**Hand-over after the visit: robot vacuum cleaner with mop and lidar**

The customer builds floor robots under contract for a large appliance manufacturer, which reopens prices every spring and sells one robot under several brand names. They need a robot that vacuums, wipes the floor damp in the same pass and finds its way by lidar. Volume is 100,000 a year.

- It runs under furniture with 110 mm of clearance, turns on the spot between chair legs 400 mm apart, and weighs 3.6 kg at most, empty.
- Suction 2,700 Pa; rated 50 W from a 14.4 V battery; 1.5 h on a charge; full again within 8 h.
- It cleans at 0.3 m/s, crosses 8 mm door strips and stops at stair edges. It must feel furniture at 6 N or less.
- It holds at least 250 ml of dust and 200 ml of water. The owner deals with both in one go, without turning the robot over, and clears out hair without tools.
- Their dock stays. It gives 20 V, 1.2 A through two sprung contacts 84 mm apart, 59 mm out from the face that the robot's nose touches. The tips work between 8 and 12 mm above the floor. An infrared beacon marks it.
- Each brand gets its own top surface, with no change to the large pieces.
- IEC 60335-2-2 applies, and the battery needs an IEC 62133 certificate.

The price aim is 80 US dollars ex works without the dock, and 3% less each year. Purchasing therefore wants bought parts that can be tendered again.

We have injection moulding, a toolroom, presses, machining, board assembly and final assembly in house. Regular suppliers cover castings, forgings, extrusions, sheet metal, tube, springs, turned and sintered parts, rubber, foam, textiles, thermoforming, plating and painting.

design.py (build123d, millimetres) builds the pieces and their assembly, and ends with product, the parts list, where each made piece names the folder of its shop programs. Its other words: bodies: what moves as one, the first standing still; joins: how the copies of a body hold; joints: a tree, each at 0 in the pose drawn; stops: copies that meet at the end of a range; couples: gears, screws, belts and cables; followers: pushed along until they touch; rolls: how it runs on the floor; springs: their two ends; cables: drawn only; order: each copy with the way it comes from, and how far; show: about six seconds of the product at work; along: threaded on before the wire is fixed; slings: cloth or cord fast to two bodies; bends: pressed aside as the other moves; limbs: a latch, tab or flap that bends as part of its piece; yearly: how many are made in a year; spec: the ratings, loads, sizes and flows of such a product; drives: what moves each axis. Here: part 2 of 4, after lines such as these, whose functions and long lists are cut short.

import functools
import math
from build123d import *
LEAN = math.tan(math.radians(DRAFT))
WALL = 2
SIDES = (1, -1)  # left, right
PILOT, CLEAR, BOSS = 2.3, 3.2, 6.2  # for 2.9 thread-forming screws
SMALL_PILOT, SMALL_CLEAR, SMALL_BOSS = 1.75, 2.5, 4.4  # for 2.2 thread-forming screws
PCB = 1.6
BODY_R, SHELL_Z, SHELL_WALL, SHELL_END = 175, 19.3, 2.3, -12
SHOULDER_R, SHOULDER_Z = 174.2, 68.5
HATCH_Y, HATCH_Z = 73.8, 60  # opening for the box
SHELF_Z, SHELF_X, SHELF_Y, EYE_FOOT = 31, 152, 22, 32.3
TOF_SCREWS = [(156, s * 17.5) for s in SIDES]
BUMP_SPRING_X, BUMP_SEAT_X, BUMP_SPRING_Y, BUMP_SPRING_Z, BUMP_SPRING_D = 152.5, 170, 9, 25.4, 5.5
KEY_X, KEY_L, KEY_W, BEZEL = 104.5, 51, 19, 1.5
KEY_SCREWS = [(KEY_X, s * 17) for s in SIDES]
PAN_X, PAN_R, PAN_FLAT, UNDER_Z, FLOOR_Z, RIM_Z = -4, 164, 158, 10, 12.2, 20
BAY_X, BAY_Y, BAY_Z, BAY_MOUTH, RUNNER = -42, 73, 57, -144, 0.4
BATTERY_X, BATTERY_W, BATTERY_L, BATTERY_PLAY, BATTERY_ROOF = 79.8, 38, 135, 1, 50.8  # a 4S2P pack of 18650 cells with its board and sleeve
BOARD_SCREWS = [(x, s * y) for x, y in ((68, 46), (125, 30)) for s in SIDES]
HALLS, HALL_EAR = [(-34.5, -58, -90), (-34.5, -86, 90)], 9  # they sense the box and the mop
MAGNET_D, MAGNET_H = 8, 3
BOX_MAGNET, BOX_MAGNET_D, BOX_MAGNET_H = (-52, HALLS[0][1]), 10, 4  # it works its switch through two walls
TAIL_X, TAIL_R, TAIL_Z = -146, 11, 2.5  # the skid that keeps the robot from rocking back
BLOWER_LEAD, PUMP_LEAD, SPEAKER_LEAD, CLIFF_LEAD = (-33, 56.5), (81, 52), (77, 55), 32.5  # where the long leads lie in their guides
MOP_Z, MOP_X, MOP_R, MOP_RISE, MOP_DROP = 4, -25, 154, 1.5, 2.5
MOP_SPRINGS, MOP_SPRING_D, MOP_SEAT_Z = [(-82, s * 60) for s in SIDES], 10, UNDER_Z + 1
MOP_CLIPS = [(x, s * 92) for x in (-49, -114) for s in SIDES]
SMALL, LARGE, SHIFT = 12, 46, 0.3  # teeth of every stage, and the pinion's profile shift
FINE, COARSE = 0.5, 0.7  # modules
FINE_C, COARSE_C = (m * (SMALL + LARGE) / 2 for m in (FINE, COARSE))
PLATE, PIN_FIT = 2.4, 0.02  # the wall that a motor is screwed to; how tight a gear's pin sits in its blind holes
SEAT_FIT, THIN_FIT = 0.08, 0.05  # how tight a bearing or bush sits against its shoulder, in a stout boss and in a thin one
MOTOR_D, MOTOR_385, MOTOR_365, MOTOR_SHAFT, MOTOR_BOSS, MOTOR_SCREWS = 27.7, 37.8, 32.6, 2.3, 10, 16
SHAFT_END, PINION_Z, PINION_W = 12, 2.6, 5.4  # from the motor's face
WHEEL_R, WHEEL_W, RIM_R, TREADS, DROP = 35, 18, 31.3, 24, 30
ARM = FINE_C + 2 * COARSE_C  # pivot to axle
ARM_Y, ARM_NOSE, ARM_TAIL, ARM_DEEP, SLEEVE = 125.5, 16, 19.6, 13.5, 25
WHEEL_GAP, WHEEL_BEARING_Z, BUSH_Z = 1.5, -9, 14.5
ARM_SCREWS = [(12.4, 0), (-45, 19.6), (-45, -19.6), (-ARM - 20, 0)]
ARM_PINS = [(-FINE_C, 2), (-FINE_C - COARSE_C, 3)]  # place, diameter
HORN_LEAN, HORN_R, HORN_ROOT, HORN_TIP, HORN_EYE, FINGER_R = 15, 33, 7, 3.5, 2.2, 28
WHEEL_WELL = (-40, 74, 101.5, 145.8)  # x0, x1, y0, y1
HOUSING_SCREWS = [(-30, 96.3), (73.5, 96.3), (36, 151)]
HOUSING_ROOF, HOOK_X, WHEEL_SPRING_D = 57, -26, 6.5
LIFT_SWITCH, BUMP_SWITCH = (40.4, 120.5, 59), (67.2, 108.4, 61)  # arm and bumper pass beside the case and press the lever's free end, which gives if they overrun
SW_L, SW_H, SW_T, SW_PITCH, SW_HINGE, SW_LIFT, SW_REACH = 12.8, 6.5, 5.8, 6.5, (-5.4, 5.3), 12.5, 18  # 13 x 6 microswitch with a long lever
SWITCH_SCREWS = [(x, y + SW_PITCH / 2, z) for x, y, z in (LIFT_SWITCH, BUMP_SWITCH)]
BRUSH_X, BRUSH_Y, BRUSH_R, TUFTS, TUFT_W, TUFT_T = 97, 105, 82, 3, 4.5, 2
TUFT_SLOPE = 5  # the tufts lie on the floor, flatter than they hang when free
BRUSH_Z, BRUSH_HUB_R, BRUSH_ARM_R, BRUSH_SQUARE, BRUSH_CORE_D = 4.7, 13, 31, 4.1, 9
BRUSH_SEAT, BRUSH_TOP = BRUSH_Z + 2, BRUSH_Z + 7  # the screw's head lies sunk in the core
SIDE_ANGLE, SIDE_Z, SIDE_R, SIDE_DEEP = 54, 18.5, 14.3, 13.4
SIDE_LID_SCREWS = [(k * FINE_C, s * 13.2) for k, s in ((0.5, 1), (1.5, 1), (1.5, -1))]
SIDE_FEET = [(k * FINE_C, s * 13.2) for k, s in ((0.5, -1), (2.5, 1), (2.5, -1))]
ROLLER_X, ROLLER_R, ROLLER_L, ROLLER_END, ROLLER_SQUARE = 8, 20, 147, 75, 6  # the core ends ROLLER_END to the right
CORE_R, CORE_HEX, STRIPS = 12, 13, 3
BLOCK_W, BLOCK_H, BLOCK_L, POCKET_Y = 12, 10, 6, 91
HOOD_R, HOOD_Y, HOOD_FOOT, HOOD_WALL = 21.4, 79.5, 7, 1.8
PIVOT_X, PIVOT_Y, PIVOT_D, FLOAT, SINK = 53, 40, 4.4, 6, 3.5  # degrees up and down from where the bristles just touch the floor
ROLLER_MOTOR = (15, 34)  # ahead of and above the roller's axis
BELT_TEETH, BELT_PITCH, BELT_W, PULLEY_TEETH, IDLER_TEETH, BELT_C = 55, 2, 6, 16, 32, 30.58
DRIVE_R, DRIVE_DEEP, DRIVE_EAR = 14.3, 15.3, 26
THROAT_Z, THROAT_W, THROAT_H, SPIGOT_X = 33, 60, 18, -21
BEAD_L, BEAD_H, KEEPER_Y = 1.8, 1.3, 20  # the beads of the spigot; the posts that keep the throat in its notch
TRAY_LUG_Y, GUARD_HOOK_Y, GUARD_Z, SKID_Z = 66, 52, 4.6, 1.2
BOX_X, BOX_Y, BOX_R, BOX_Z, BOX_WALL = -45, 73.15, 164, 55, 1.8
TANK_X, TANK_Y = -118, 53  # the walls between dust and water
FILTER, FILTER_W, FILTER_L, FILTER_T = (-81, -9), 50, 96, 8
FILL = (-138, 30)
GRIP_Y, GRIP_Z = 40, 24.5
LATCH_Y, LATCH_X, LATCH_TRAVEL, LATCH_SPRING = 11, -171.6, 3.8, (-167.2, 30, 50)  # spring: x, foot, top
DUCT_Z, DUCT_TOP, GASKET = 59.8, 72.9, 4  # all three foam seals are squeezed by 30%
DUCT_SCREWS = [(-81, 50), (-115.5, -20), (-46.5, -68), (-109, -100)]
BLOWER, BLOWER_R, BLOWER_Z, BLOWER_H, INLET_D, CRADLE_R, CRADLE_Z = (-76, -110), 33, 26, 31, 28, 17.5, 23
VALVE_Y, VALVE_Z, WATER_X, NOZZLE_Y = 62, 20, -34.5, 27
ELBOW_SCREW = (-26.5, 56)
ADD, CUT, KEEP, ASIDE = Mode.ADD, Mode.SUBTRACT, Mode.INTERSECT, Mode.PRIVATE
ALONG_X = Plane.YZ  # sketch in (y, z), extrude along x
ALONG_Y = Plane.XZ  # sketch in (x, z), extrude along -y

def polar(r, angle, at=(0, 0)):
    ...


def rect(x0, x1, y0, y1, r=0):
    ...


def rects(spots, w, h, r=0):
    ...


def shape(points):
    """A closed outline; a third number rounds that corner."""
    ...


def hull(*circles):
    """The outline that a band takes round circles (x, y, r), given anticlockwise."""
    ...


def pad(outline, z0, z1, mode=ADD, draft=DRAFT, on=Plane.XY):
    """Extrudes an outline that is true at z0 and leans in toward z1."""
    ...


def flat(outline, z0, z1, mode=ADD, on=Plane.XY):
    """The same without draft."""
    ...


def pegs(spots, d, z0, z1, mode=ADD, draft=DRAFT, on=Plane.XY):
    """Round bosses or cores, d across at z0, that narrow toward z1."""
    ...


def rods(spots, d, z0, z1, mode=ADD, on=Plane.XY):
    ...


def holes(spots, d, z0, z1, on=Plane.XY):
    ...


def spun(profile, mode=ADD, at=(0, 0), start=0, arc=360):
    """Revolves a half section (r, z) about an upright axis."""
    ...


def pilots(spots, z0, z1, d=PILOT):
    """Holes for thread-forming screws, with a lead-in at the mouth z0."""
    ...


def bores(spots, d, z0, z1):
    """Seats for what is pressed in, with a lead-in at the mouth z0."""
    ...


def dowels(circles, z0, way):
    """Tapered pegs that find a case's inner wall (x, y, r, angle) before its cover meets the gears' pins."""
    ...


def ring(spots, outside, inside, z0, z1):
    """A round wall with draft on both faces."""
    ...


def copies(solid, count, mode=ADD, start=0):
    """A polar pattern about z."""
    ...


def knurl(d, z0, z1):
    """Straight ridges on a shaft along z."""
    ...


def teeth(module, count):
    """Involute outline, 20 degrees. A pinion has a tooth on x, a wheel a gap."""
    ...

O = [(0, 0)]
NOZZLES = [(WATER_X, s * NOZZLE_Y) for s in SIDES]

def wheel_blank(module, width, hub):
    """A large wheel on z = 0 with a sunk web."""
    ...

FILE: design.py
def make_side_output():
    """Its journal runs in the bush, and its square drives the brush."""
    with BuildPart() as gear:
        wheel_blank(FINE, 3, 4)
        rods(O, 7.6, 3, 3.5)
        pegs(O, 5.95, 3.5, 12.1)
        pad(rects(O, BRUSH_SQUARE, BRUSH_SQUARE, 0.5), 12.1, 15.6)
        bores(O, 2.12, 0, 4.6)
        pilots(O, 15.6, 4.6, SMALL_PILOT)
    return gear.part


# ---------------------------------------------------------------- wheel modules
# The arm's pieces lie about its pivot: x forward, z outboard.

def arm_outline(inset=0.0):
    tail = [(x, 0, ARM_TAIL - inset) for x in (COARSE_C - ARM, -ARM)]
    return hull((0, 0, ARM_NOSE - inset), tail[0], tail[1], tail[0])


def motor_seat(at, angle, z0):
    holes([at], MOTOR_BOSS + 0.1, z0, z0 + PLATE)
    holes([polar(MOTOR_SCREWS / 2, angle + turn, at) for turn in (0, 180)], 2.8, z0, z0 + PLATE)


def make_arm_case():
    axle, seat = [(-ARM, 0)], (13 - SEAT_FIT) / 2
    with BuildPart() as case:
        pad(arm_outline(), 0, ARM_DEEP)
        pad(arm_outline(1.8), ARM_DEEP, PLATE, CUT)
        pegs(ARM_SCREWS, SMALL_BOSS + 0.4, 0, ARM_DEEP)
        pilots(ARM_SCREWS, ARM_DEEP, PLATE, SMALL_PILOT)
        # the sleeve round the motor is the arm's inboard journal
        pegs(O, 2 * ARM_NOSE - 0.2, 0, -SLEEVE)
        pad(rects(O, 2, 2 * ARM_NOSE + 4), 0, WHEEL_WELL[2] + WALL + 0.35 - ARM_Y)
        pegs(O, MOTOR_D + 0.8, -SLEEVE, 0, CUT)
        motor_seat((0, 0), 90, 0)
        for x, d in ARM_PINS:
            rods([(x, 0)], d + 2.4, PLATE, 2.85)
            bores([(x, 0)], d - PIN_FIT, 2.85, 0.9)
        pegs(axle, 17, 0, WHEEL_BEARING_Z)
        spun([(0, WHEEL_BEARING_Z), (6.8, WHEEL_BEARING_Z), (seat, WHEEL_BEARING_Z + 0.4), (seat, WHEEL_BEARING_Z + 5), (5.6, WHEEL_BEARING_Z + 5), (5.5, 0), (5.55, PLATE), (0, PLATE)],
             CUT, axle[0])  # seat of a 686 bearing
    return case.part


def make_right_arm_cover():
    top, horn, axle = ARM_DEEP + WALL, polar(HORN_R, 90 - HORN_LEAN), [(-ARM, 0)]
    with BuildPart() as cover:
        flat(arm_outline(0.15) + hull((0, 0, HORN_ROOT), (*horn, HORN_TIP)), ARM_DEEP, top)
        rods(ARM_SCREWS, SMALL_BOSS + 0.2, ARM_DEEP, top)
        holes(ARM_SCREWS, SMALL_CLEAR, ARM_DEEP, top)
        holes([horn], HORN_EYE, ARM_DEEP, top)
        pegs([polar(FINGER_R, 90 - HORN_LEAN)], 3.1, ARM_DEEP, 5)  # works the lift switch
        shoulder = WHEEL_WELL[3] - WALL - 0.3 - ARM_Y
        spun([(2.2, top), (5.5, top), (5.4, shoulder), (4, shoulder), (4, shoulder + 2.4), (3.6, shoulder + 2.8), (2.3, shoulder + 2.8)])  # outboard journal
        for x, d in ARM_PINS:
            rods([(x, 0)], d + 2.4, 12.95, top + 0.6)
            bores([(x, 0)], d - PIN_FIT, 12.95, 15)
        pegs(axle, 12, top, ARM_DEEP + 4)
        rods(axle, 10, ARM_DEEP - 0.45, ARM_DEEP)
        holes(axle, 5.5, ARM_DEEP - 0.45, BUSH_Z)
        bores(axle, 8 - THIN_FIT, ARM_DEEP + 4, BUSH_Z)  # seat of the bush
        dowels([(0, 0, ARM_NOSE - 1.8, s * 60) for s in SIDES] + [(-ARM, 0, ARM_TAIL - 1.8, s * 125) for s in SIDES], ARM_DEEP, -1)
    return cover.part


def make_left_arm_cover():
    with BuildPart() as cover:
        add(mirror(make_right_arm_cover(), Plane.XZ, mode=ASIDE))
    return cover.part


AXLE = [(5, -19, WHEEL_BEARING_Z), (6.006, WHEEL_BEARING_Z, WHEEL_BEARING_Z + 5), (7, WHEEL_BEARING_Z + 5, 7.4), (3.96, 7.4, 17.3)]  # diameter, from, to


def make_axle():
    """Knurled for the wheel and the gear; the knurls are drawn smooth"""
    steps = [point for d, z0, z1 in AXLE for point in ((d / 2, z0), (d / 2, z1))]
    (r0, z0), (r1, z1) = steps[0], steps[-1]
    with BuildPart() as axle:
        spun([(0, z0), (r0 - 0.4, z0), (r0, z0 + 0.4), *steps[1:-1], (r1, z1 - 0.4), (r1 - 0.4, z1), (0, z1)])
    return axle.part


HUB_WEB = -4.5  # from the wheel's middle


def make_wheel_hub():
    half, nose = WHEEL_W / 2, WHEEL_BEARING_Z + WHEEL_GAP + WHEEL_W / 2
    with BuildPart() as hub:
        spun([(2.46, HUB_WEB), (2.495, -half), (4.9, -half), (5, HUB_WEB - 1), (RIM_R - 2, HUB_WEB - 1), (RIM_R - 1.9, -half), (RIM_R - 0.06, -half), (RIM_R, HUB_WEB), (RIM_R - 0.15, half),
              (RIM_R - 1.8, half), (RIM_R - 2, HUB_WEB + 1), (11.2, HUB_WEB + 1), (11.05, half - 2), (9.7, half - 2), (9.55, HUB_WEB + 1), (5, HUB_WEB + 1),
              (4.9, nose - 1), (4, nose), (2.8, nose), (2.505, nose - 0.4)])
        copies(pad(rect(10.5, RIM_R - 1, -0.7, 0.7), HUB_WEB + 1, HUB_WEB + 7, ASIDE), 6)
        for end in (-half, half):  # splines for the tyre
            copies(pad(rect(RIM_R - 1, RIM_R + 0.8, -1, 1), HUB_WEB, end, ASIDE), 6, start=30)
    return hub.part


def make_tyre():
    """Moulded over the hub, whose splines key it."""
    half, base, bore = WHEEL_W / 2, WHEEL_R - 1.6, RIM_R - 0.7
    with BuildPart() as tyre:
        spun([(bore, -half), (base - 0.1, -half), (base, 0), (base - 0.1, half), (bore, half)])
        for way in SIDES:
            tread = spun([(base - 0.5, 0), (WHEEL_R, 0), (WHEEL_R - 0.1, way * (half - 1.2)), (WHEEL_R - 1.2, way * half), (base - 0.5, way * half)], ASIDE, start=-10, arc=20)
            copies(tread & pad(rect(30, 40, -3, 3), 0, way * half, ASIDE), TREADS, start=90 * (1 + way) / TREADS)
        add(make_wheel_hub(), mode=CUT)
    return tyre.part


def horn_stop():
    """The x at which the horn's back meets the top of the housing at full drop."""
    lean = math.radians(DROP - HORN_LEAN) - math.asin((HORN_ROOT - HORN_TIP) / HORN_R)
    return ARM - HORN_ROOT / math.cos(lean) - (HOUSING_ROOF + WALL - WHEEL_R) * math.tan(lean)


SPRING_Y, SPRING_Z = ARM_Y + ARM_DEEP + WALL / 2, WHEEL_R + HORN_R * math.cos(math.radians(HORN_LEAN))
HORN_X = ARM + HORN_R * math.sin(math.radians(HORN_LEAN))
HOOK_SEATS = (HOOK_X - 1.7, HORN_X - HORN_EYE / 2)  # the spring's hooks bear behind the post and in the horn's eye
WHEEL_SPRING_L = HOOK_SEATS[1] - HOOK_SEATS[0]


def arch(r, y0, y1):
    return rods([(0, WHEEL_R)], 2 * r, -y0, -y1, ASIDE, ALONG_Y) & pad(rect(-50, 50, y0, y1), WHEEL_R, 80, ASIDE)


def make_left_wheel_housing():
    (x0, x1, y0, y1), top = WHEEL_WELL, HOUSING_ROOF + WALL
    with BuildPart() as housing:
        pad(rect(x0, x1, y0, y1, 4), WHEEL_R, top)
        add(arch(WHEEL_R + 3.6, y0, ARM_Y + 1.6))
        for x, y in HOUSING_SCREWS:
            flat(hull((x, y, 4.4), (min(x, x1 - 2), y + (7 if y < y0 else -7), 4.4 if x < ARM else 1.9)), WHEEL_R, WHEEL_R + 3)
        pad(rect(x0 + WALL, x1 - WALL, y0 + WALL, y1 - WALL, 2), WHEEL_R, HOUSING_ROOF, CUT)
        add(arch(WHEEL_R + 1.8, y0 + WALL, ARM_Y - 0.2), mode=CUT)
        holes(HOUSING_SCREWS, BOSS + 0.3, WHEEL_R, WHEEL_R + 1)
        holes(HOUSING_SCREWS, CLEAR, WHEEL_R, WHEEL_R + 3)
        holes([(ARM, WHEEL_R)], 2 * ARM_NOSE - 0.2, 8 - y0, -y0 - 6, ALONG_Y)
        holes([(ARM, WHEEL_R)], 8.3, 3 - y1, -y1 - 1, ALONG_Y)
        flat(rect(horn_stop(), ARM + 14, ARM_Y + 4, y1 - WALL - 1, 0.8), HOUSING_ROOF, top, CUT)
        spun([(0, top), (2.3, top), (2.2, SPRING_Z - WHEEL_SPRING_D / 2 - 0.1), (1.7, SPRING_Z - WHEEL_SPRING_D / 2 - 0.1), (1.6, SPRING_Z + 4.5), (0, SPRING_Z + 4.5)],
             at=(HOOK_X, SPRING_Y))
        pad(rect(HOOK_X - 8, HOOK_X, SPRING_Y - 0.8, SPRING_Y + 0.8), top, SPRING_Z - 1)
        pegs([(CLIFF_LEAD + s * 1.4, SPRING_Y) for s in SIDES], 1.6, top, top + 2.5)  # guide of the cliff sensor's lead
        pad(rects([BUMP_SWITCH[:2]], 4, 12), top, BUMP_SWITCH[2])
        for x, y, z in (LIFT_SWITCH, BUMP_SWITCH):
            pegs([(x, y - SW_PITCH / 2)], 1.95, z, z + 4)
        pegs([SWITCH_SCREWS[0][:2]], 3.8, HOUSING_ROOF, HOUSING_ROOF - 2.6)
        for x, y, z in SWITCH_SCREWS:
            pilots([(x, y)], z, z - 4.7, 1.35)
    return housing.part


def make_right_wheel_housing():
    with BuildPart() as housing:
        add(mirror(make_left_wheel_housing(), Plane.XZ, mode=ASIDE))
    return housing.part


def coil(outer, wire, length):
    """The room that a spring fills as fitted; coils and hooks are left out"""
    with BuildPart() as spring:
        spun([(outer / 2 - wire, 0), (outer / 2, 0), (outer / 2, length), (outer / 2 - wire, length)])
    return spring.part


WHEEL_SPRING = (WHEEL_SPRING_D, 0.8, WHEEL_SPRING_L)  # outside, wire, fitted length
BUMPER_SPRING = (BUMP_SPRING_D, 0.4, BUMP_SEAT_X - BUMP_SPRING_X)
MOP_COIL = (MOP_SPRING_D, 0.5, MOP_SEAT_Z - MOP_Z - 1.8)
LATCH_COIL = (4.5, 0.4, LATCH_SPRING[2] - LATCH_SPRING[1])


def make_wheel_spring():
    return coil(*WHEEL_SPRING)


def make_bumper_spring():
    return coil(*BUMPER_SPRING)


def make_mop_spring():
    return coil(*MOP_COIL)


def make_latch_spring():
    return coil(*LATCH_COIL)


# ---------------------------------------------------------------- side brushes
# The drive lies about the brush's axis, x toward its motor

SIDE_AXES = [(k * FINE_C, 0) for k in range(4)]  # brush, second gear, first gear, motor


def side_outline(inset=0.0):
    return hull((0, 0, SIDE_R - inset), (3 * FINE_C, 0, SIDE_R - inset))


def make_side_case():
    with BuildPart() as case:
        pad(side_outline(), 0, SIDE_DEEP)
        pad(side_outline(1.7), SIDE_DEEP, 1.8, CUT)
        pegs(SIDE_LID_SCREWS + SIDE_FEET, SMALL_BOSS + 0.3, 0, SIDE_DEEP)
        pilots(SIDE_LID_SCREWS, SIDE_DEEP, 1.8, SMALL_PILOT)
        pilots(SIDE_FEET, 0, SIDE_DEEP - 1.5, SMALL_PILOT)
        for axis, top in zip(SIDE_AXES[1:3], (2.15, 5.85)):
            pegs([axis], 4.4, 1.8, top)
            bores([axis], 2 - PIN_FIT, top, 0.9)
        pegs(O, 14.1, 0, -5.3)
        bores(O, 10 - THIN_FIT, 1.8, -4.3)  # seat of the bush, on a shoulder
        holes(O, 6.8, -5.3, -4.3)
    return case.part


def make_side_lid():
    with BuildPart() as lid:
        flat(side_outline(0.15), 0, PLATE)
        rods(SIDE_LID_SCREWS, SMALL_BOSS + 0.2, 0, PLATE)
        holes(SIDE_LID_SCREWS, SMALL_CLEAR, 0, PLATE)
        motor_seat(SIDE_AXES[3], 90, 0)
        for axis, low in zip(SIDE_AXES, (5.45, 9.15, 12.85)):
            pegs([axis], 4.4, 0, low - SIDE_DEEP)
            bores([axis], 2 - PIN_FIT, low - SIDE_DEEP, 1.55)
        dowels([(*axis, SIDE_R - 1.7, s * angle) for axis, angle in ((SIDE_AXES[0], 130), (SIDE_AXES[3], 40)) for s in SIDES], 0, -1)
    return lid.part


def tuft_place():
    """x along a tuft, from its tip on the floor."""
    return Location((BRUSH_R, 0, TUFT_T / 2), (0, TUFT_SLOPE, 0))


def make_tuft():
    with BuildPart() as tuft:
        flat(rect(16 - BRUSH_R, 0, -TUFT_W / 2, TUFT_W / 2), -TUFT_T / 2, TUFT_T / 2)
        fillet(tuft.edges().filter_by(Axis.X), 0.6)
    return tuft.part


def make_brush_core():
    """The hard middle of a brush: a socket for the square, and three lobes that key the soft hub."""
    middle = BRUSH_Z + 2.3
    with BuildPart() as core:
        for end in (BRUSH_Z, BRUSH_TOP):
            pegs(O, BRUSH_CORE_D, middle, end)
        copies(flat(rect(3, 9, -2.5, 2.5, 1), middle - 0.8, middle + 0.8, ASIDE), TUFTS)
        pad(rects(O, BRUSH_SQUARE + 0.1, BRUSH_SQUARE + 0.1, 0.5), BRUSH_TOP, BRUSH_SEAT + 1.5, CUT)
        holes(O, SMALL_CLEAR, BRUSH_SEAT, BRUSH_SEAT + 1.5)
        pegs(O, 5, BRUSH_Z, BRUSH_SEAT, CUT)
    return core.part


def make_brush_hub():
    """Moulded over the core and the roots of its tufts."""
    outline = rect(8 - BRUSH_R, BRUSH_ARM_R - BRUSH_R, -TUFT_W / 2 - 1.5, TUFT_W / 2 + 1.5, 1)
    with BuildPart() as hub:
        spun([(0, BRUSH_Z), (BRUSH_HUB_R - 6, BRUSH_Z), (BRUSH_HUB_R - 0.1, BRUSH_Z + 1.7), (BRUSH_HUB_R, BRUSH_Z + 2.3), (BRUSH_HUB_R - 0.2, BRUSH_Z + 5, 0.6), (0, BRUSH_Z + 5)])
        for way in SIDES:
            copies(tuft_place() * pad(outline, 0, way * 2.1, ASIDE, draft=7), TUFTS)
        copies(tuft_place() * make_tuft(), TUFTS, CUT)
        holes(O, BRUSH_CORE_D - 1, BRUSH_Z, BRUSH_Z + 5)
        add(make_brush_core(), mode=CUT)
    return hub.part


def make_felt_washer():
    with BuildPart() as washer:
        rods(O, 13, 0, 1.5)
        holes(O, 6, 0, 1.5)
    return washer.part


# ---------------------------------------------------------------- roller and its tray
# These lie about the roller's axis.

HOOD_OUT, HOOD_END, HOOD_LOW = HOOD_R + HOOD_WALL, HOOD_Y + HOOD_WALL, HOOD_FOOT - ROLLER_R
MOTOR_C = math.hypot(*ROLLER_MOTOR)
IDLER_ANGLE = math.degrees(math.atan2(ROLLER_MOTOR[1], ROLLER_MOTOR[0]) + math.acos((MOTOR_C ** 2 + FINE_C ** 2 - BELT_C ** 2) / (2 * MOTOR_C * FINE_C)))
IDLER = polar(FINE_C, IDLER_ANGLE)
BELT_ANGLE = math.degrees(math.atan2(IDLER[1] - ROLLER_MOTOR[1], IDLER[0] - ROLLER_MOTOR[0]))
DRIVE_SCREWS = [(19.4, 11.7), polar(13.3, 150, ROLLER_MOTOR), polar(14.2, 180, IDLER)]
DRIVE_EARS = [(s * DRIVE_EAR, 0) for s in SIDES]
BELT_Z, BELT_PLAY, BELT_FLANGE = 8, 0.2, 0.8  # the belt runs between the motor pulley's flange inboard and the idler's outboard
IDLER_END = BELT_W + BELT_PLAY + BELT_FLANGE


def hood(r, y, z0):
    """An arch along y whose feet and ends have draft from z0 up."""
    box = pad(rect(-r + z0 * LEAN, r - z0 * LEAN, -y, y), z0, r + 1, ASIDE)
    return box & (rods(O, 2 * r, -y - 1, y + 1, ASIDE, ALONG_Y) + flat(rect(-30, 30, -y - 1, y + 1), z0 - 1, 0, ASIDE))


def throat_outline(grow):
    return rects(O, THROAT_W + 2 * grow, THROAT_H + 2 * grow, 4 + grow)


def make_tray():
    spigot = ALONG_X.shift_origin((0, 0, THROAT_Z - ROLLER_R))
    pivot, tip = PIVOT_X - ROLLER_X, SPIGOT_X - ROLLER_X
    with BuildPart() as tray:
        add(hood(HOOD_OUT, HOOD_END, 0))
        pad(rect(-HOOD_OUT, HOOD_OUT, -HOOD_END, HOOD_END), 0, HOOD_LOW)
        for end in (BLOCK_H / 2 + WALL, HOOD_LOW):  # pocket of the bearing block
            pad(rect(-BLOCK_W / 2 - WALL, BLOCK_W / 2 + WALL, HOOD_Y, POCKET_Y + HOOD_WALL), 0, end)
        pad(throat_outline(0.65), -5, tip, on=spigot)
        for s in SIDES:
            bead = [(tip, 0), (tip, 0.4), (tip + BEAD_L - 0.4, BEAD_H), (tip + BEAD_L, BEAD_H), (tip + BEAD_L + 0.1, 0)]  # the throat's cuff snaps behind it
            flat(shape([(x, THROAT_Z - ROLLER_R + s * (THROAT_H / 2 + h)) for x, h in bead]), 4 - THROAT_W / 2, THROAT_W / 2 - 4, on=ALONG_Y)
            arm = flat(hull((HOOD_R, 0, 3.6), (pivot, 0, 3.6)), -50, 50, ASIDE, ALONG_Y)
            add([arm & pad(rects([(35, s * PIVOT_Y)], 40, 2.6), 0, end, ASIDE) for end in (4, -4)])
            rods([(pivot, 0)], PIVOT_D, -s * PIVOT_Y, -s * (PIVOT_Y + 6.5), on=ALONG_Y)
            flat(rect(-35.5, -HOOD_R - 1, s * TRAY_LUG_Y - 4, s * TRAY_LUG_Y + 4), -WALL, 0)  # hangs on the chassis when the robot is lifted
            flat(rect(-HOOD_OUT - 1, HOOD_OUT + 1, s * GUARD_HOOK_Y - 4, s * GUARD_HOOK_Y + 4), -1.5, 0)  # catches of the guard
        rods(DRIVE_EARS, 5, HOOD_END - 8, HOOD_END, on=ALONG_Y)
        flat(rect(-DRIVE_EAR, DRIVE_EAR, -HOOD_END, 8 - HOOD_END), -1.2, 1.2)
        holes(DRIVE_EARS, SMALL_PILOT, HOOD_END - 6, HOOD_END, ALONG_Y)
        add(hood(HOOD_R, HOOD_Y + 0.1, HOOD_LOW), mode=CUT)
        pad(throat_outline(-1.6), tip, 0, CUT, on=spigot)
        pad(rect(-BLOCK_W / 2 - 0.3, BLOCK_W / 2 + 0.3, HOOD_Y - 2, POCKET_Y), HOOD_LOW, BLOCK_H / 2, CUT)
        add(drive_notch(), mode=CUT)
    return tray.part


def drive_notch():
    return flat(hull((0, 0, 11.15), (0, -20, 11.5)), HOOD_Y - 1, HOOD_END, ASIDE, ALONG_Y)


HOOK_IN, HOOK_Z, HOOK_BARB = HOOD_OUT + 1.15, -0.1, 0.95  # where the ramp of a guard's hook starts, and how far it reaches

def guard_hook(way, y):
    """It bears on a ramp of 45 degrees: about 27 N pull the guard off all four."""
    inside, top, tip = HOOK_IN, HOOK_Z + HOOK_BARB, HOOK_IN - HOOK_BARB
    section = [(inside + 0.15, HOOD_LOW), (inside + 1.65, HOOD_LOW), (inside + 1.25, top + 3), (inside + 0.3, top + 3), (tip, top + 0.4), (tip, top), (inside, HOOK_Z)]
    return flat(shape([(way * x, z) for x, z in section]), -y - 5, -y + 5, ASIDE, ALONG_Y) & pad(rect(-30, 30, y - 3.6, y + 3.6), HOOD_LOW, 5, ASIDE)


LIP_X, LIP_T, LIP_TAB_W, LIP_TABS = -18.5, 1, 5, [22 * k for k in range(-3, 4)]


def make_guard():
    low, edge = GUARD_Z - ROLLER_R, HOOD_OUT + 2.8
    with BuildPart() as guard:
        flat(rect(-edge, edge, -HOOD_END, HOOD_END, 2) + rect(-BLOCK_W / 2 - WALL, BLOCK_W / 2 + WALL, HOOD_Y - 5, POCKET_Y + HOOD_WALL, 1), low, HOOD_LOW)
        flat(shape([(edge - 3, low), (edge + 0.1, low), (edge + 0.1, low + 1.5)]), -90, 90, CUT, ALONG_Y)  # ramp
        flat(rect(-16.2, 16.2, -ROLLER_END - 2.5, ROLLER_END + 0.5, 2), low, HOOD_LOW, CUT)
        flat(rects([(LIP_X, y) for y in LIP_TABS], LIP_T + 0.1, LIP_TAB_W + 0.2), low, HOOD_LOW, CUT)
        for way in SIDES:
            for y in (s * GUARD_HOOK_Y for s in SIDES):
                add(guard_hook(way, y))
                flat(rect(way * (HOOD_OUT - 0.7), way * (HOOK_IN + 0.15), y - 3.9, y + 3.9), low, HOOD_LOW, CUT)
        # the tray's weight sinks it onto these skids, and presses bristles, blades and lip 1 into the floor
        skid = flat(shape([(-18, low), (-10, SKID_Z - ROLLER_R, 6), (0, SKID_Z - ROLLER_R, 6), (20, low)]), -90, 90, ASIDE, ALONG_Y)
        add([skid & pad(rects([(0, s * HOOD_Y)], 50, 2), low, -ROLLER_R, ASIDE) for s in SIDES])
        # ribs under and behind the bearing block
        pad(rects([(s * 3.5, HOOD_Y + BLOCK_L / 2 + 1.5) for s in SIDES], 1.8, BLOCK_L + 1), HOOD_LOW, -BLOCK_H / 2 - 0.1)
        pad(rect(-4.4, 4.4, HOOD_Y + BLOCK_L + 0.3, HOOD_Y + BLOCK_L + 2.4), HOOD_LOW, 3)
        pad(rect(-0.9, 0.9, HOOD_Y + BLOCK_L + 1, POCKET_Y - 0.2), HOOD_LOW, 0)  # bears on the pocket's end, so that the roller stays in its drive
    return guard.part


def make_guard_lip():
    """A rubber blade behind the roller; its barbed tabs are pulled through the guard."""
    neck = LIP_TAB_W / 2
    half = [(neck, GUARD_Z - 1), (neck, HOOD_FOOT), (neck + 0.8, HOOD_FOOT), (neck + 0.8, HOOD_FOOT + 0.6), (neck - 1, HOOD_FOOT + 2.2)]
    with BuildPart() as lip:
        flat(rect(-ROLLER_END, ROLLER_END, 0.4, GUARD_Z), 0, LIP_T)
        flat(Sketch([Pos(y, 0) * shape(half + [(-u, z) for u, z in half[::-1]]).face() for y in LIP_TABS]), 0, LIP_T)
    return lip.part


CORE_SLOT = [(CORE_R - 1.3, -1), (CORE_R - 1.3, -1.8), (CORE_R - 2.9, -1.8), (CORE_R - 2.9, 1.8), (CORE_R - 1.3, 1.8), (CORE_R - 1.3, 1)]


def make_roller_core():
    """An extrusion with a T-slot for each strip."""
    with BuildPart() as core:
        rods(O, 2 * CORE_R, 0, ROLLER_L)
        copies(flat(shape([(CORE_R + 1, -1), *CORE_SLOT, (CORE_R + 1, 1)]), 0, ROLLER_L, ASIDE), 2 * STRIPS, CUT)
        flat(hexagon(CORE_HEX), 0, ROLLER_L, CUT)
    return core.part


def hexagon(across):
    return shape([polar(across / math.sqrt(3), 30 + 60 * k) for k in range(6)])


BLADE = [(CORE_R - 2.85, 1.7), (CORE_R - 1.35, 1.7), (CORE_R - 1.35, 0.95), (CORE_R + 1, 0.95), (ROLLER_R - 0.01, 0.5)]  # half its section


def make_roller_blade():
    with BuildPart() as blade:
        flat(shape(BLADE + [(x, -y) for x, y in BLADE[::-1]]), 0, ROLLER_L)
    return blade.part


def make_bristle_strip():
    with BuildPart() as strip:
        flat(shape(BLADE[:4] + [(x, -y) for x, y in BLADE[3::-1]]), 0, ROLLER_L)
        tufts = [ROLLER_L / 2 + 6 * (k - 11.5) for k in range(24)]
        flat(Sketch([shape([(CORE_R + 1, z - 1.5), (ROLLER_R, z - 2.5), (ROLLER_R, z + 2.5), (CORE_R + 1, z + 1.5)]).face() for z in tufts]), -0.9, 0.9, on=ALONG_Y)
    return strip.part


def end_cap():
    rods(O, 2 * CORE_R + 3, 0, 1.5)
    pad(hexagon(CORE_HEX + 0.06), 0, -7)


def make_drive_cap():
    with BuildPart() as cap:
        end_cap()
        pegs(O, 10.4, 1.5, 3.1)
        pad(rects(O, ROLLER_SQUARE, ROLLER_SQUARE, 1), 3.1, 8)
        chamfer(cap.faces().sort_by(Axis.Z)[-1].edges(), 0.5)
        spun([(0, -7), (4.8, -7), (4.7, 0), (1.4, 0), (1.3, 6.4), (0, 6.4)], CUT)
    return cap.part


IDLE_NOSE = HOOD_Y + 0.2 + ROLLER_END - ROLLER_L


def make_idle_cap():
    with BuildPart() as cap:
        end_cap()
        spun([(0, 1.5), (3.5, 1.5), (3.4, IDLE_NOSE - 1.5), (2.1, IDLE_NOSE), (0, IDLE_NOSE)])
        spun([(0, -7), (4.8, -7), (4.7, 0), (3.3, 0), (3.2, -4.5), (0, -4.5)], CUT)
        bores(O, 2.96, IDLE_NOSE, IDLE_NOSE - 11)
    return cap.part


def make_bearing_block():
    with BuildPart() as block:
        pad(rects(O, BLOCK_W, BLOCK_H, 1), 0, BLOCK_L)
        bores(O, 7 - THIN_FIT, 0, 3)  # seat of a 683 bearing
        holes(O, 5.6, 3, BLOCK_L - 1.6)
    return block.part


# The drive's pieces lie about the roller's axis too: x forward, y up, z outboard.

def drive_outline(inset=0.0):
    return hull((0, 0, DRIVE_R - inset), (*ROLLER_MOTOR, DRIVE_R - inset), (*IDLER, DRIVE_R - inset))


def make_drive_case():
    with BuildPart() as case:
        pad(drive_outline(), 0, DRIVE_DEEP)
        flat(hull((-DRIVE_EAR, 0, 3), (DRIVE_EAR, 0, 3)), 0, WALL)
        pad(drive_outline(1.7), DRIVE_DEEP, PLATE, CUT)
        pegs(DRIVE_SCREWS, SMALL_BOSS + 0.4, 0, DRIVE_DEEP)
        pilots(DRIVE_SCREWS, DRIVE_DEEP, PLATE, SMALL_PILOT)
        holes(DRIVE_EARS, SMALL_CLEAR, 0, WALL)
        motor_seat(ROLLER_MOTOR, 0, 0)
        rods([IDLER], 4.4, PLATE, 3.05)
        bores([IDLER], 2 - PIN_FIT, 3.05, 0.9)
        pegs(O, 22, 0, -3)
        spun([(0, PLATE), (9.8, PLATE), (9.5 - SEAT_FIT / 2, 0.9), (9.5 - SEAT_FIT / 2, -2), (8.4, -2), (8.4, -3), (0, -3)], CUT)  # seat of a 6800 bearing
    return case.part


def make_drive_cover():
    with BuildPart() as cover:
        flat(drive_outline(0.15), 0, 1.7)
        rods(DRIVE_SCREWS, SMALL_BOSS + 0.2, 0, 1.7)
        holes(DRIVE_SCREWS, SMALL_CLEAR, 0, 1.7)
        rods([IDLER], 4.4, -0.15, 2.8)
        bores([IDLER], 2 - PIN_FIT, -0.15, 1.7)
        dowels([(*centre, DRIVE_R - 1.7, angle) for centre, angles in ((O[0], (230, 315)), (ROLLER_MOTOR, (0, 90))) for angle in angles], 0, -1)
        spun([(1.62, 0), (3, 0), (2.9, 7.9 - DRIVE_DEEP), (1.7, 7.9 - DRIVE_DEEP)])  # steadies the roller gear
    return cover.part


def make_roller_gear():
    with BuildPart() as gear:
        wheel_blank(FINE, 4, 6)
        rods(O, 12, 0, -0.4)
        rods(O, 10 + SEAT_FIT, -0.4, -6.4)
        pegs(O, 3.1, 4, 8.5)
        rods(O, 5.6, 4, 4.35)
        pad(rects(O, ROLLER_SQUARE + 0.25, ROLLER_SQUARE + 0.25, 1), -6.4, 1.5, CUT)
    return gear.part


def belt_point(s, h):
    """The point s along the belt, clockwise from the motor's pulley, and h outside its pitch line."""
    r1, r2 = (n * BELT_PITCH / (2 * math.pi) for n in (PULLEY_TEETH, IDLER_TEETH))
    a = math.asin((r1 - r2) / BELT_C)
    run, wrap = BELT_C * math.cos(a), r2 * (math.pi - 2 * a)
    if s < run:
        return (r1 + h) * math.sin(a) + s * math.cos(a), (r1 + h) * math.cos(a) - s * math.sin(a)
    if s < run + wrap:
        return polar(r2 + h, math.degrees(math.pi / 2 - a - (s - run) / r2), (BELT_C, 0))
    if s < 2 * run + wrap:
        return BELT_C + (r2 + h) * math.sin(a) - (s - run - wrap) * math.cos(a), -(r2 + h) * math.cos(a) - (s - run - wrap) * math.sin(a)
    return polar(r1 + h, math.degrees(a - math.pi / 2 - (s - 2 * run - wrap) / r1))


def pulley_teeth(count, centre, tooth, turn):
    """GT2 grooves, one of them under that tooth of the belt."""
    x, y = belt_point((tooth + 0.5) * BELT_PITCH, 0)
    start, r = math.degrees(math.atan2(y, x - centre)) + turn, count * BELT_PITCH / (2 * math.pi) - 0.26
    half, step, edges = math.degrees(0.72 / r), 360 / count, []
    for middle in (start + k * step for k in range(count)):
        edges += [Edge.make_three_point_arc(polar(r, middle - half), polar(r - 0.74, middle), polar(r, middle + half)),
                  Edge.make_three_point_arc(polar(r, middle + half), polar(r, middle + step / 2), polar(r, middle + step - half))]
    return Face(Wire(edges))


def make_motor_pulley():
    with BuildPart() as pulley:
        pegs(O, 6, -BELT_PLAY - BELT_FLANGE, -5)
        rods(O, 12, -BELT_PLAY - BELT_FLANGE, -BELT_PLAY)
        flat(pulley_teeth(PULLEY_TEETH, 0, BELT_TEETH - 4, BELT_ANGLE), -BELT_PLAY, BELT_W + BELT_PLAY)
        bores(O, MOTOR_SHAFT - 0.04, -5, SHAFT_END - BELT_Z)  # it stops on the shaft's end
        pegs(O, 5, BELT_W + BELT_PLAY, SHAFT_END - BELT_Z + 1.2, CUT)
    return pulley.part


def make_idler():
    """The belt's large pulley, in one with the pinion."""
    with BuildPart() as idler:
        flat(teeth(FINE, SMALL), -4.8, -BELT_PLAY)
        flat(pulley_teeth(IDLER_TEETH, BELT_C, 23, BELT_ANGLE - IDLER_ANGLE), -BELT_PLAY, BELT_W + BELT_PLAY)
        rods(O, 22, BELT_W + BELT_PLAY, IDLER_END)
        spun([(3.6, IDLER_END), (7.6, IDLER_END), (7.5, 1.6), (3.7, 1.6)], CUT)
        bores(O, 4 - THIN_FIT, IDLER_END, IDLER_END - BELT_W)  # seat of its oiled bush
        holes(O, 2.2, -4.8, IDLER_END - BELT_W)
    return idler.part


def make_belt():
    half = [(0.216, -0.96), (0.481, -0.725), (0.68, -0.254)]  # GT2 tooth
    inside = [belt_point((k + 0.5) * BELT_PITCH + u, h) for k in range(BELT_TEETH) for u, h in [(-u, h) for u, h in half[::-1]] + half]
    r1, r2 = (n * BELT_PITCH / (2 * math.pi) + 0.376 for n in (PULLEY_TEETH, IDLER_TEETH))
    with BuildPart() as belt:
        flat(hull((0, 0, r1), (BELT_C, 0, r2)), 0, BELT_W)
        flat(Face(Wire.make_polygon(inside)), 0, BELT_W, CUT)
    return belt.part


THROAT_LIP = [(BOX_X - 0.7, 3), (BAY_X - 1.7, 0), (BAY_X - 1.3, 0)]  # it flares; the box bends it back by 0.5, and the suction draws it on
CUFF_X = SPIGOT_X + BEAD_L + 0.1
THROAT_PATH = [(BAY_X - 1.3, 0), (-37.6, 0), (-35, 2.5), (-32.5, 0), (-29.3, 5), (-26.3, 0.3), (-23, 5), (SPIGOT_X + 0.4, BEAD_H + 0.3), (CUFF_X - 0.2, BEAD_H + 0.3), (CUFF_X, 0),
               (CUFF_X + 3.2, 0)]  # x, and how far the bellows stands out


def sleeve(grow, path=THROAT_PATH):
    return Solid.make_loft([ALONG_X.offset(x) * throat_outline(grow + out).face().outer_wire() for x, out in path], ruled=True)


def make_throat():
    """A bellows of 35 Shore A with three folds of about 0.6 wall, from the tray's spigot through the bay's wall to the box.
    Its cuff is stretched over the spigot, and its neck and flanges are squeezed on the wall."""
    with BuildPart() as throat:
        add(sleeve(1.1))
        add(sleeve(1.2, THROAT_LIP))
        flat(throat_outline(3.5), BAY_X - 1.3, BAY_X + 0.4, on=ALONG_X)
        flat(throat_outline(1.5), BAY_X + 0.4, BAY_X + 2.2, on=ALONG_X)
        flat(throat_outline(3.5), BAY_X + 2.2, BAY_X + 3.9, on=ALONG_X)
        flat(throat_outline(BEAD_H + 1.6), CUFF_X - 1, THROAT_PATH[-1][0], on=ALONG_X)
        add([sleeve(0), sleeve(0, THROAT_LIP)], mode=CUT)
    return throat.part


# ---------------------------------------------------------------- box, duct and mop

BOX_LOW, LID_TOP = FLOOR_Z + RUNNER, BOX_Z + WALL


def box_body(inset=0.0, z0=BOX_Z, z1=BOX_LOW, outline=None):
    """The box's plan, round at the rear, drawn from z0 with draft."""
    outline = outline or rect(-190, BOX_X - inset, inset - BOX_Y, BOX_Y - inset, max(4 - inset, 0.8))
    return pad(outline, z0, z1, ASIDE) & pegs(O, 2 * (BOX_R - inset), z0, z1, ASIDE)


def dust_outline(inset):
    """Inset from the box's skin; the walls to the tank count from their far face."""
    return rect(TANK_X - BOX_WALL / 2 + inset, BOX_X - inset, inset - BOX_Y, TANK_Y + BOX_WALL / 2 - inset, max(4 - inset, 0.8))


def tank_outline(inset):
    x, y, r = TANK_X + BOX_WALL / 2 - inset, TANK_Y - BOX_WALL / 2 + inset, max(4 - inset, 0.8)
    return shape([(-190, inset - BOX_Y), (x, inset - BOX_Y, r), (x, y, 2 + inset), (BOX_X - inset, y, r), (BOX_X - inset, BOX_Y - inset, r), (-190, BOX_Y - inset)])


def box_rooms():
    return [pad(dust_outline(BOX_WALL), BOX_Z, BOX_LOW + WALL, ASIDE), box_body(BOX_WALL, BOX_Z, BOX_LOW + WALL, tank_outline(BOX_WALL))]


def make_box():
    """Dust in front, water behind it and along the left side."""
    with BuildPart() as box:
        add(box_body())
        add(box_rooms(), mode=CUT)
        flat(Pos(0, THROAT_Z) * throat_outline(-0.5), BOX_X - 4, BOX_X + 1, CUT, ALONG_X)
        holes([(VALVE_Y, VALVE_Z)], 7, BOX_X - 4, BOX_X + 1, ALONG_X)
        pegs([BOX_MAGNET], BOX_MAGNET_D + 2.9, BOX_LOW + 1, BOX_LOW + BOX_MAGNET_H + 1.8)
        pegs([BOX_MAGNET], BOX_MAGNET_D + 0.15, BOX_LOW, BOX_LOW + BOX_MAGNET_H + 0.2, CUT)
    return box.part


def make_tank_lid():
    with BuildPart() as lid:
        add(flat(tank_outline(BOX_WALL / 2), BOX_Z, LID_TOP, ASIDE) & rods(O, 2 * BOX_R - 0.4, BOX_Z, LID_TOP, ASIDE))
        add(box_body(BOX_WALL + 0.1, BOX_Z, BOX_Z - WALL, tank_outline(BOX_WALL + 0.1)) - box_body(BOX_WALL + 1.3, BOX_Z - WALL, BOX_Z, tank_outline(BOX_WALL + 1.3)))
        holes([FILL], 14, BOX_Z, LID_TOP)
    return lid.part


def filter_outline(grow):
    return rects([FILTER], FILTER_W + 2 * grow, FILTER_L + 2 * grow, 3 + grow)


FILTER_Z, SEAL_Z = LID_TOP - FILTER_T, BOX_Z - 4
FILTER_PANES = [(FILTER[0], FILTER[1] + k * 31) for k in (-1, 0, 1)]


def make_dust_lid():
    with BuildPart() as lid:
        flat(rect(TANK_X + 0.2, BOX_X, -BOX_Y + 0.2, TANK_Y - 0.2, 3.5) + rect(BOX_X - 6, BOX_X + 6, -12, 12, 3), BOX_Z, LID_TOP)  # with a tab for the thumb
        chamfer(lid.faces().sort_by(Axis.Z)[-1].edges(), 1.4)  # leads under the filter's gasket
        flat(dust_outline(BOX_WALL + 1.5), BOX_Z, SEAL_Z)
        flat(dust_outline(BOX_WALL + 0.7), SEAL_Z, BOX_Z - 5)  # a ridge closes the seal's groove
        pad(dust_outline(BOX_WALL + 2.9), BOX_Z - 5, BOX_Z, CUT)
        pad(filter_outline(1.6), BOX_Z, FILTER_Z - 1.8)
        pad(filter_outline(0.02), LID_TOP, FILTER_Z - 0.3, CUT)
        flat(rects(FILTER_PANES, FILTER_W - 5, 29, 2), FILTER_Z - 1.8, FILTER_Z, CUT)
    return lid.part


def make_lid_seal():
    """A band stretched into the lid's groove, with a fin that wipes the box."""
    with BuildPart() as seal:
        flat(dust_outline(BOX_WALL + 0.7), 0, 4)
        flat(dust_outline(BOX_WALL - 0.3), 1.6, 2.4)
        flat(dust_outline(BOX_WALL + 1.85), 0, 4, CUT)
    return seal.part


FLAP_W, FLAP_H, FLAP_T = THROAT_W + 4, THROAT_H + 9, 0.5


def make_flap():
    """Hangs inside the inlet, bonded along its top; the air lifts it."""
    with BuildPart() as flap:
        flat(rects(O, FLAP_W, FLAP_H, 3), 0, FLAP_T)
    return flap.part


def make_fill_plug():
    with BuildPart() as plug:
        flat(hull((0, 0, 9.5), (12, 0, 3.5)), 0, 1.2)
        spun([(5.4, 0), (7.2, 0), (7.2, -WALL), (7.7, -WALL - 0.4), (6.6, -WALL - 2), (5.5, -WALL - 2)])
        holes(O, 1, 0, 1.2)  # vent
    return plug.part


def fascia_skin(inset=0.0):
    return spun([(0, SHELL_Z), (BODY_R - inset, SHELL_Z), (SHOULDER_R - inset, SHOULDER_Z), (0, SHOULDER_Z)], ASIDE)


def fascia_prism():
    return pad(rect(-BOX_Y - 0.2, BOX_Y + 0.2, SHELL_Z + 0.2, HATCH_Z - 0.2, 1), BAY_MOUTH, -180, ASIDE, on=ALONG_X)


LATCH_RIBS = (43, 47.2, 51.4)


def make_fascia():
    """The box's white rear face, which also guides the latch. Under the latch it is open from below: the fingers hook behind its skin while the thumb presses."""
    low, front, (x, foot, _) = SHELL_Z + 0.2, BAY_MOUTH, LATCH_SPRING
    with BuildPart() as fascia:
        add(fascia_prism())
        add(fascia_skin(), mode=KEEP)
        wings = [rect(s * (LATCH_Y + 1.8), s * (BOX_Y - 1.9), low + 2.2, BOX_Z - 2.2) for s in SIDES] + [rect(-80, 80, BOX_Z - 0.6, 70)]
        guide = [rect(-LATCH_Y - 0.5, LATCH_Y + 0.5, z0, z1) for z0, z1 in ((foot - 0.1, 70), (low + 2.2, foot - 1.6))]
        for start, rooms in ((front, wings), (-160, guide)):
            for room in rooms:
                add(pad(room, start, -176, ASIDE, on=ALONG_X) & fascia_skin(2.2), mode=CUT)
        add(pad(rect(-GRIP_Y, GRIP_Y, low - 6, GRIP_Z, 4), front, -180, ASIDE, on=ALONG_X), mode=CUT)
        pegs(O, 2 * (BOX_R + 5 * LEAN), BOX_Z + 5, BOX_LOW, CUT)
        flat(rect(-9.3, 9.3, LATCH_RIBS[0] - 1 - LATCH_TRAVEL - 0.4, LATCH_RIBS[-1] + 0.8, 1), -170, -180, CUT, ALONG_X)
    return fascia.part


def make_latch():
    """Slides down under the thumb; its ramp lets the box click home."""
    (x, foot, top), back, face = LATCH_SPRING, -BOX_R - 0.3, LATCH_X + 1.8
    with BuildPart() as latch:
        pad(rect(-LATCH_Y, LATCH_Y, foot + LATCH_TRAVEL, HATCH_Z - 1), LATCH_X, back, on=ALONG_X)
        for y0, y1, z1 in ((-2.7, 2.7, top + 0.03), (4.1, LATCH_Y - 1.6, top), (1.6 - LATCH_Y, -4.1, top)):
            pad(rect(y0, y1, foot, z1), back, face, CUT, on=ALONG_X)
        pad(rect(1.6 - LATCH_Y, LATCH_Y - 1.6, top + 1.8, HATCH_Z - 2.6), back, face, CUT, on=ALONG_X)
        add(flat(shape([(LATCH_X, HATCH_Z - 1.5), (LATCH_X + 4, HATCH_Z - 1.5), (LATCH_X + 4, HATCH_Z - 0.4), (LATCH_X + 0.6, HATCH_Z + 3), (LATCH_X, HATCH_Z + 3)]), -9, 9, ASIDE, ALONG_Y)
            & pad(rect(-8, 8, 50, 70), LATCH_X, back, ASIDE, on=ALONG_X))
        flat(rects([(0, z) for z in LATCH_RIBS], 18, 1.6, 0.5), LATCH_X, LATCH_X - 2.8, on=ALONG_X)
    return latch.part


def duct_outline(inset=0.0):
    x0, x1, y = FILTER[0] - 29.5 + inset, FILTER[0] + 29.5 - inset, BLOWER[1] - 19 + inset
    return shape([(x1, 44 - inset, 5 - inset), (x0, 44 - inset, 5 - inset), (x0, -66, 12 - inset), (BLOWER[0] - 21 + inset, y, 17 - inset), (x1, y, 17 - inset)])


def make_duct():
    """Carries the air from the filter across to the blower; the deck closes it."""
    with BuildPart() as duct:
        pad(duct_outline(), DUCT_Z, DUCT_TOP)
        for x, y in DUCT_SCREWS:
            inward = (x, y - 8) if y > 0 else (x + math.copysign(8, FILTER[0] - x), y)
            flat(hull((x, y, 3.6), (*inward, 3.6)), DUCT_Z, DUCT_Z + WALL)
        pad(duct_outline(WALL), DUCT_TOP, DUCT_Z + WALL, CUT)
        flat(rects(FILTER_PANES, FILTER_W - 3, 29, 2), DUCT_Z, DUCT_Z + WALL, CUT)
        holes([BLOWER], INLET_D, DUCT_Z, DUCT_Z + WALL)
        holes(DUCT_SCREWS, CLEAR, DUCT_Z, DUCT_Z + WALL)
    return duct.part


def make_duct_pad():
    with BuildPart() as foam:
        flat(duct_outline(-0.5), 0, 2)
    return foam.part


def make_filter_gasket():
    with BuildPart() as foam:
        flat(filter_outline(4), 0, GASKET)
        flat(filter_outline(-1), 0, GASKET, CUT)
    return foam.part


def make_blower_seal():
    with BuildPart() as foam:
        rods(O, INLET_D + 10, 0, GASKET)
        holes(O, INLET_D, 0, GASKET)
    return foam.part


def make_exhaust_foam():
    with BuildPart() as foam:
        flat(rects(O, 26, 25, 1), 0, 6)
    return foam.part


def make_blower_boot():
    with BuildPart() as boot:
        spun([(14.2, -8), (CRADLE_R - 0.4, -8), (CRADLE_R + 0.1, -7), (CRADLE_R + 0.2, 0), (CRADLE_R + 3, 0), (CRADLE_R + 3, BLOWER_Z - CRADLE_Z), (14.2, BLOWER_Z - CRADLE_Z)])
    return boot.part


PROBE, BARB = 17.5, 10


def make_water_elbow():
    """Its probe opens the tank's valve; its barb takes 2 x 4 tube."""
    screw = (ELBOW_SCREW[0] - WATER_X, ELBOW_SCREW[1] - VALVE_Y)
    with BuildPart() as elbow:
        for way in SIDES:
            pad(rects(O, 5.4, 5.4, 0.8), 0, way * 2.6)
        rods(O, 4, 0, 1.5 - PROBE, on=ALONG_X)
        pegs(O, 4, 1.5 - PROBE, -PROBE, draft=12, on=ALONG_X)
        rods(O, 2.8, 0, 1.5 - BARB, on=ALONG_Y)
        pegs(O, 2.8, 1.5 - BARB, -BARB, draft=6, on=ALONG_Y)
        flat(hull((0, 0, 2.5), (*screw, 2.8)), -1, 1)
        holes([screw], SMALL_CLEAR, -1, 1)
        pegs(O, 2.3, -PROBE, 1, CUT, on=ALONG_X)
        pegs(O, 1.3, -BARB, 0, CUT, on=ALONG_Y)
    return elbow.part


def mop_outline(grow):
    """With a notch for the tail's skid."""
    notch_x, notch_y = TAIL_X + TAIL_R + 3 - grow, TAIL_R + 5 - grow
    with BuildSketch() as outline:
        Circle(MOP_R + grow)
        add(shape([(-190, -190), (-44 + grow, -190), (-44 + grow, -99 - grow, 4), (MOP_X + grow, -99 - grow, 4), (MOP_X + grow, 99 + grow, 4), (-44 + grow, 99 + grow, 4),
                   (-44 + grow, 190), (-190, 190), (-190, notch_y), (notch_x, notch_y, 10 - grow), (notch_x, -notch_y, 10 - grow), (-190, -notch_y)]), mode=KEEP)
    return outline.sketch


MOP_TOP, MOP_RIM, MOP_BARB_Z = MOP_Z + 1.8, UNDER_Z - MOP_RISE, FLOOR_Z + MOP_DROP
MOP_MAGNET, MOP_MAGNET_Z = HALLS[1][:2], MOP_TOP - 0.5


def mop_clip(x, y):
    """It guides the holder in its slot, and bears on a ramp of 45 degrees: about 4 N pull one clip out, at a strain of 0.8%."""
    s, top = math.copysign(1, y), MOP_BARB_Z + 0.5
    section = [(-1.2, MOP_TOP), (0.4, MOP_TOP), (0.5, MOP_BARB_Z - 0.1), (1.1, top), (1.1, top + 0.35), (0.2, top + 2.1), (-0.45, top + 2.1), (-0.6, MOP_TOP + 0.9)]
    return flat(shape([(y + s * u, z) for u, z in section]), x - 4, x + 4, ASIDE, ALONG_X) & pad(rects([(x, y)], 6.2, 8), MOP_TOP, 19, ASIDE)


def make_mop_holder():
    """It floats on its clips, and two springs and its own weight press it on the floor with 3.7 N."""
    with BuildPart() as holder:
        pad(mop_outline(0), MOP_Z, MOP_RIM)
        pad(mop_outline(-1.4), MOP_RIM, MOP_TOP, CUT)
        pad(rects([(x, 0) for x in (-60, -100)], 1.2, 200), MOP_TOP, MOP_RIM)
        ring(NOZZLES, 9, 6.6, MOP_TOP, MOP_RIM)
        holes(NOZZLES, 3, MOP_Z, MOP_TOP)
        ring(MOP_SPRINGS, MOP_SPRING_D - 2 * MOP_COIL[1] + 0.04, 6.6, MOP_TOP, MOP_TOP + 1.5)  # the springs' end coils grip these
        pegs([MOP_MAGNET], MAGNET_D + 2.6, MOP_TOP, MOP_RIM)
        pegs([MOP_MAGNET], MAGNET_D + 0.15, MOP_RIM, MOP_MAGNET_Z, CUT)
        for x, y in MOP_CLIPS:
            add(mop_clip(x, y))
            flat(rects([(x, y + math.copysign(1.1, y))], 6.8, 1.4), MOP_Z, MOP_TOP, CUT)
    return holder.part


def make_mop_cloth():
    with BuildPart() as cloth:
        flat(mop_outline(1.5), 0, MOP_Z - 1)
    return cloth.part


# ---------------------------------------------------------------- boards

MAIN_OUTLINE = [(55, -72, 2), (103, -72, 2), (103, -52, 3), (131, -52, 2), (131, 52, 2), (103, 52, 3), (103, 72, 2), (55, 72, 2)]
KEY_OUTLINE = [(KEY_X + x * 22, y * 21, 2) for x, y in ((-1, -1), (1, -1), (1, 1), (-1, 1))]
BUMPER_OUTLINE = [(x, y * SHELF_Y, 1) for x, y in ((SHELF_X, -1), (168, -1), (168, 1), (SHELF_X, 1))]
ENCODER_R, ENCODER_HOLE, ENCODER_Z, ENCODER_SOCKET, ENCODER_RING, TERMINAL_X = 13, 3.5, -40.4, 8.3, 10, 9.1
VH, XH, PH, GH = 3.96, 2.5, 2, 1.25  # pitches of the keyed JST sockets, for 10, 3, 2 and 1 A
SOCKETS = {  # on the main board: the middle of the mouth, the way it faces, ways, pitch
    "battery": (95, 72, 90, 3, VH), "charge": (131, 13, 0, 2, PH), "keys": (55, 14.5, 180, 6, GH), "bumper": (131, -7, 0, 8, GH), "lidar": (55, 0.4, 180, 7, GH),
    "blower": (55, -14, 180, 4, XH), "roller": (55, -28, 180, 2, PH), "speaker": (55, 26, 180, 2, GH), "pump": (55, 37, 180, 2, PH), "presence": (55, -39.5, 180, 6, GH),
} | {f"{hand} {name}": (x, s * y, s * angle, ways, pitch) for s, hand in ((1, "left"), (-1, "right")) for name, x, y, angle, ways, pitch in (
    ("wheel", 66, 72, 90, 6, PH), ("sensors", 55, 56.5, 180, 8, GH), ("brush", 110, 52, 90, 2, PH), ("cliff", 131, 44, 0, 4, GH))}
KEY_SOCKET, BUMPER_SOCKET, WALL_SOCKET = (93, 21, 90, 6, GH), (SHELF_X, -7, 180, 8, GH), (SHELF_X, 8, 180, 4, GH)


def board(outline, thickness, screws, d):
    with BuildPart() as bare:
        flat(shape(outline), 0, thickness)
        holes(screws, d, 0, thickness)
    return bare.part


def make_main_board():
    return board(MAIN_OUTLINE, PCB, BOARD_SCREWS, CLEAR)


def make_key_board():
    return board(KEY_OUTLINE, 1, KEY_SCREWS, SMALL_CLEAR)


def make_bumper_board():
    return board(BUMPER_OUTLINE, 1, TOF_SCREWS, SMALL_CLEAR)


def make_encoder_board():
    with BuildPart() as bare:
        rods(O, 2 * ENCODER_R, 0, 1)
        holes(O, ENCODER_HOLE, 0, 1)
        holes([(s * TERMINAL_X, 0) for s in SIDES], 2.1, 0, 1)
    return bare.part


# ---------------------------------------------------------------- bought parts

def pan_screw(d, length, head, high, tip, point):
    with BuildPart() as screw:
        spun([(0, -length), (tip / 2, -length), (d / 2, point - length), (d / 2, 0), (head / 2, 0), (head / 2, 0.55 * high), (0.32 * head, high), (0, high)])
        flat(rects(O, 0.5 * head, 0.13 * head) + rects(O, 0.13 * head, 0.5 * head), 0.35 * high, high, CUT)
    return screw.part


def make_screw(length):
    return pan_screw(2.9, length, 5.5, 2.4, 0.6, 2.3)


def make_small_screw(length):
    return pan_screw(2.2, length, 4.2, 1.8, 0.4, 1.75)


def make_switch_screw():
    return pan_screw(1.7, 9.5, 3.2, 1.4, 0.3, 1.35)


def make_motor_screw():
    return pan_screw(2.5, 5, 5, 2.1, 1.9, 0.3)


def make_pin(d, length):
    with BuildPart() as pin:
        rods(O, d, 0, length)
        chamfer(pin.edges().filter_by(GeomType.CIRCLE), d / 10)
    return pin.part


def make_sleeve(bore, outside, length):
    """A bush, a ring magnet or a ring of a bearing; balls and shields are left out"""
    with BuildPart() as part:
        rods(O, outside, 0, length)
        holes(O, bore, 0, length)
        chamfer(part.edges().filter_by(GeomType.CIRCLE), 0.1)
    return part.part


def make_e_clip():
    with BuildPart() as clip:
        rods(O, 7, 0, 0.6)
        holes(O, 3.2, 0, 0.6)
        flat(shape([(0, -1.3), (4, -1.6), (4, 1.6), (0, 1.3)]), 0, 0.6, CUT)
    return clip.part


def make_motor(length):
    """A brushed motor of the 360 and 380 family: its front on z = 0."""
    r, boss = MOTOR_D / 2, MOTOR_BOSS / 2
    with BuildPart() as motor:
        spun([(1.17, 2), (boss, 2), (boss, 0), (r, 0, 0.9), (r, 5.5 - length), (r - 0.5, 5.5 - length), (r - 0.5, -length), (boss, -length), (boss, -length - 2.5), (1.17, -length - 2.5)])
        flat(rects([(s * TERMINAL_X, 0) for s in SIDES], 0.4, 2), -length, -length - 5)
        holes([(s * MOTOR_SCREWS / 2, 0) for s in SIDES], 2.5, -3, 0)
    return motor.part


def make_motor_shaft(length):
    with BuildPart() as shaft:
        rods(O, MOTOR_SHAFT, -length, SHAFT_END)
        chamfer(shaft.edges().filter_by(GeomType.CIRCLE), 0.2)
        knurl(MOTOR_SHAFT, 3, 11)
    return shaft.part


def make_switch():
    with BuildPart() as case:
        flat(rect(-SW_L / 2, SW_L / 2, -1.5, SW_H - 1.5), 0, SW_T)
        chamfer(case.edges().filter_by(Axis.Z), 0.4)
        holes([(s * SW_PITCH / 2, 0) for s in SIDES], 2, 0, SW_T)
        holes([SW_HINGE], 1.3, SW_T / 2 - 1.7, SW_T / 2 + 1.7)
        flat(rects([(-1.5, 3.6)], 2.5, 2.8), SW_T / 2 - 0.85, SW_T / 2 + 0.85, CUT)
        flat(rects([(x, -3.25) for x in (-5.08, 0, 5.08)], 0.5, 3.5), SW_T / 2 - 0.6, SW_T / 2 + 0.6)
    return case.part


def make_switch_lever():
    with BuildPart() as lever:
        with Locations(Location((*SW_HINGE, SW_T / 2), (0, 0, SW_LIFT))):
            Cylinder(0.6, 3.2)
            with Locations((SW_REACH / 2, 0, 0)):
                Box(SW_REACH, 0.3, 3.2)
        rods([(-1.5, SW_T / 2)], 1.6, -4, -6.07, on=ALONG_Y)
    return lever.part


def make_tact_switch():
    with BuildPart() as body:
        flat(rects(O, 6, 6), 0, 3.5)
        holes(O, 3.7, 2.1, 3.5)
        flat(rects([(a * 3.7, b * 2.25) for a in SIDES for b in SIDES], 1.6, 0.7), 0, 0.3)
    return body.part


def make_tact_button():
    with BuildPart() as button:
        rods(O, 3.5, 2.7, 5)
        chamfer(button.faces().sort_by(Axis.Z)[-1].edges(), 0.15)
    return button.part


def make_battery():
    """Eight 18650 cells in a shrink sleeve, two by two by two."""
    with BuildPart() as pack:
        flat(rects([(0, BATTERY_W / 2)], BATTERY_W, BATTERY_W, 9.2), -BATTERY_L / 2, BATTERY_L / 2, on=ALONG_Y)
        fillet(pack.edges().filter_by(Plane.XZ), 1.5)
    return pack.part
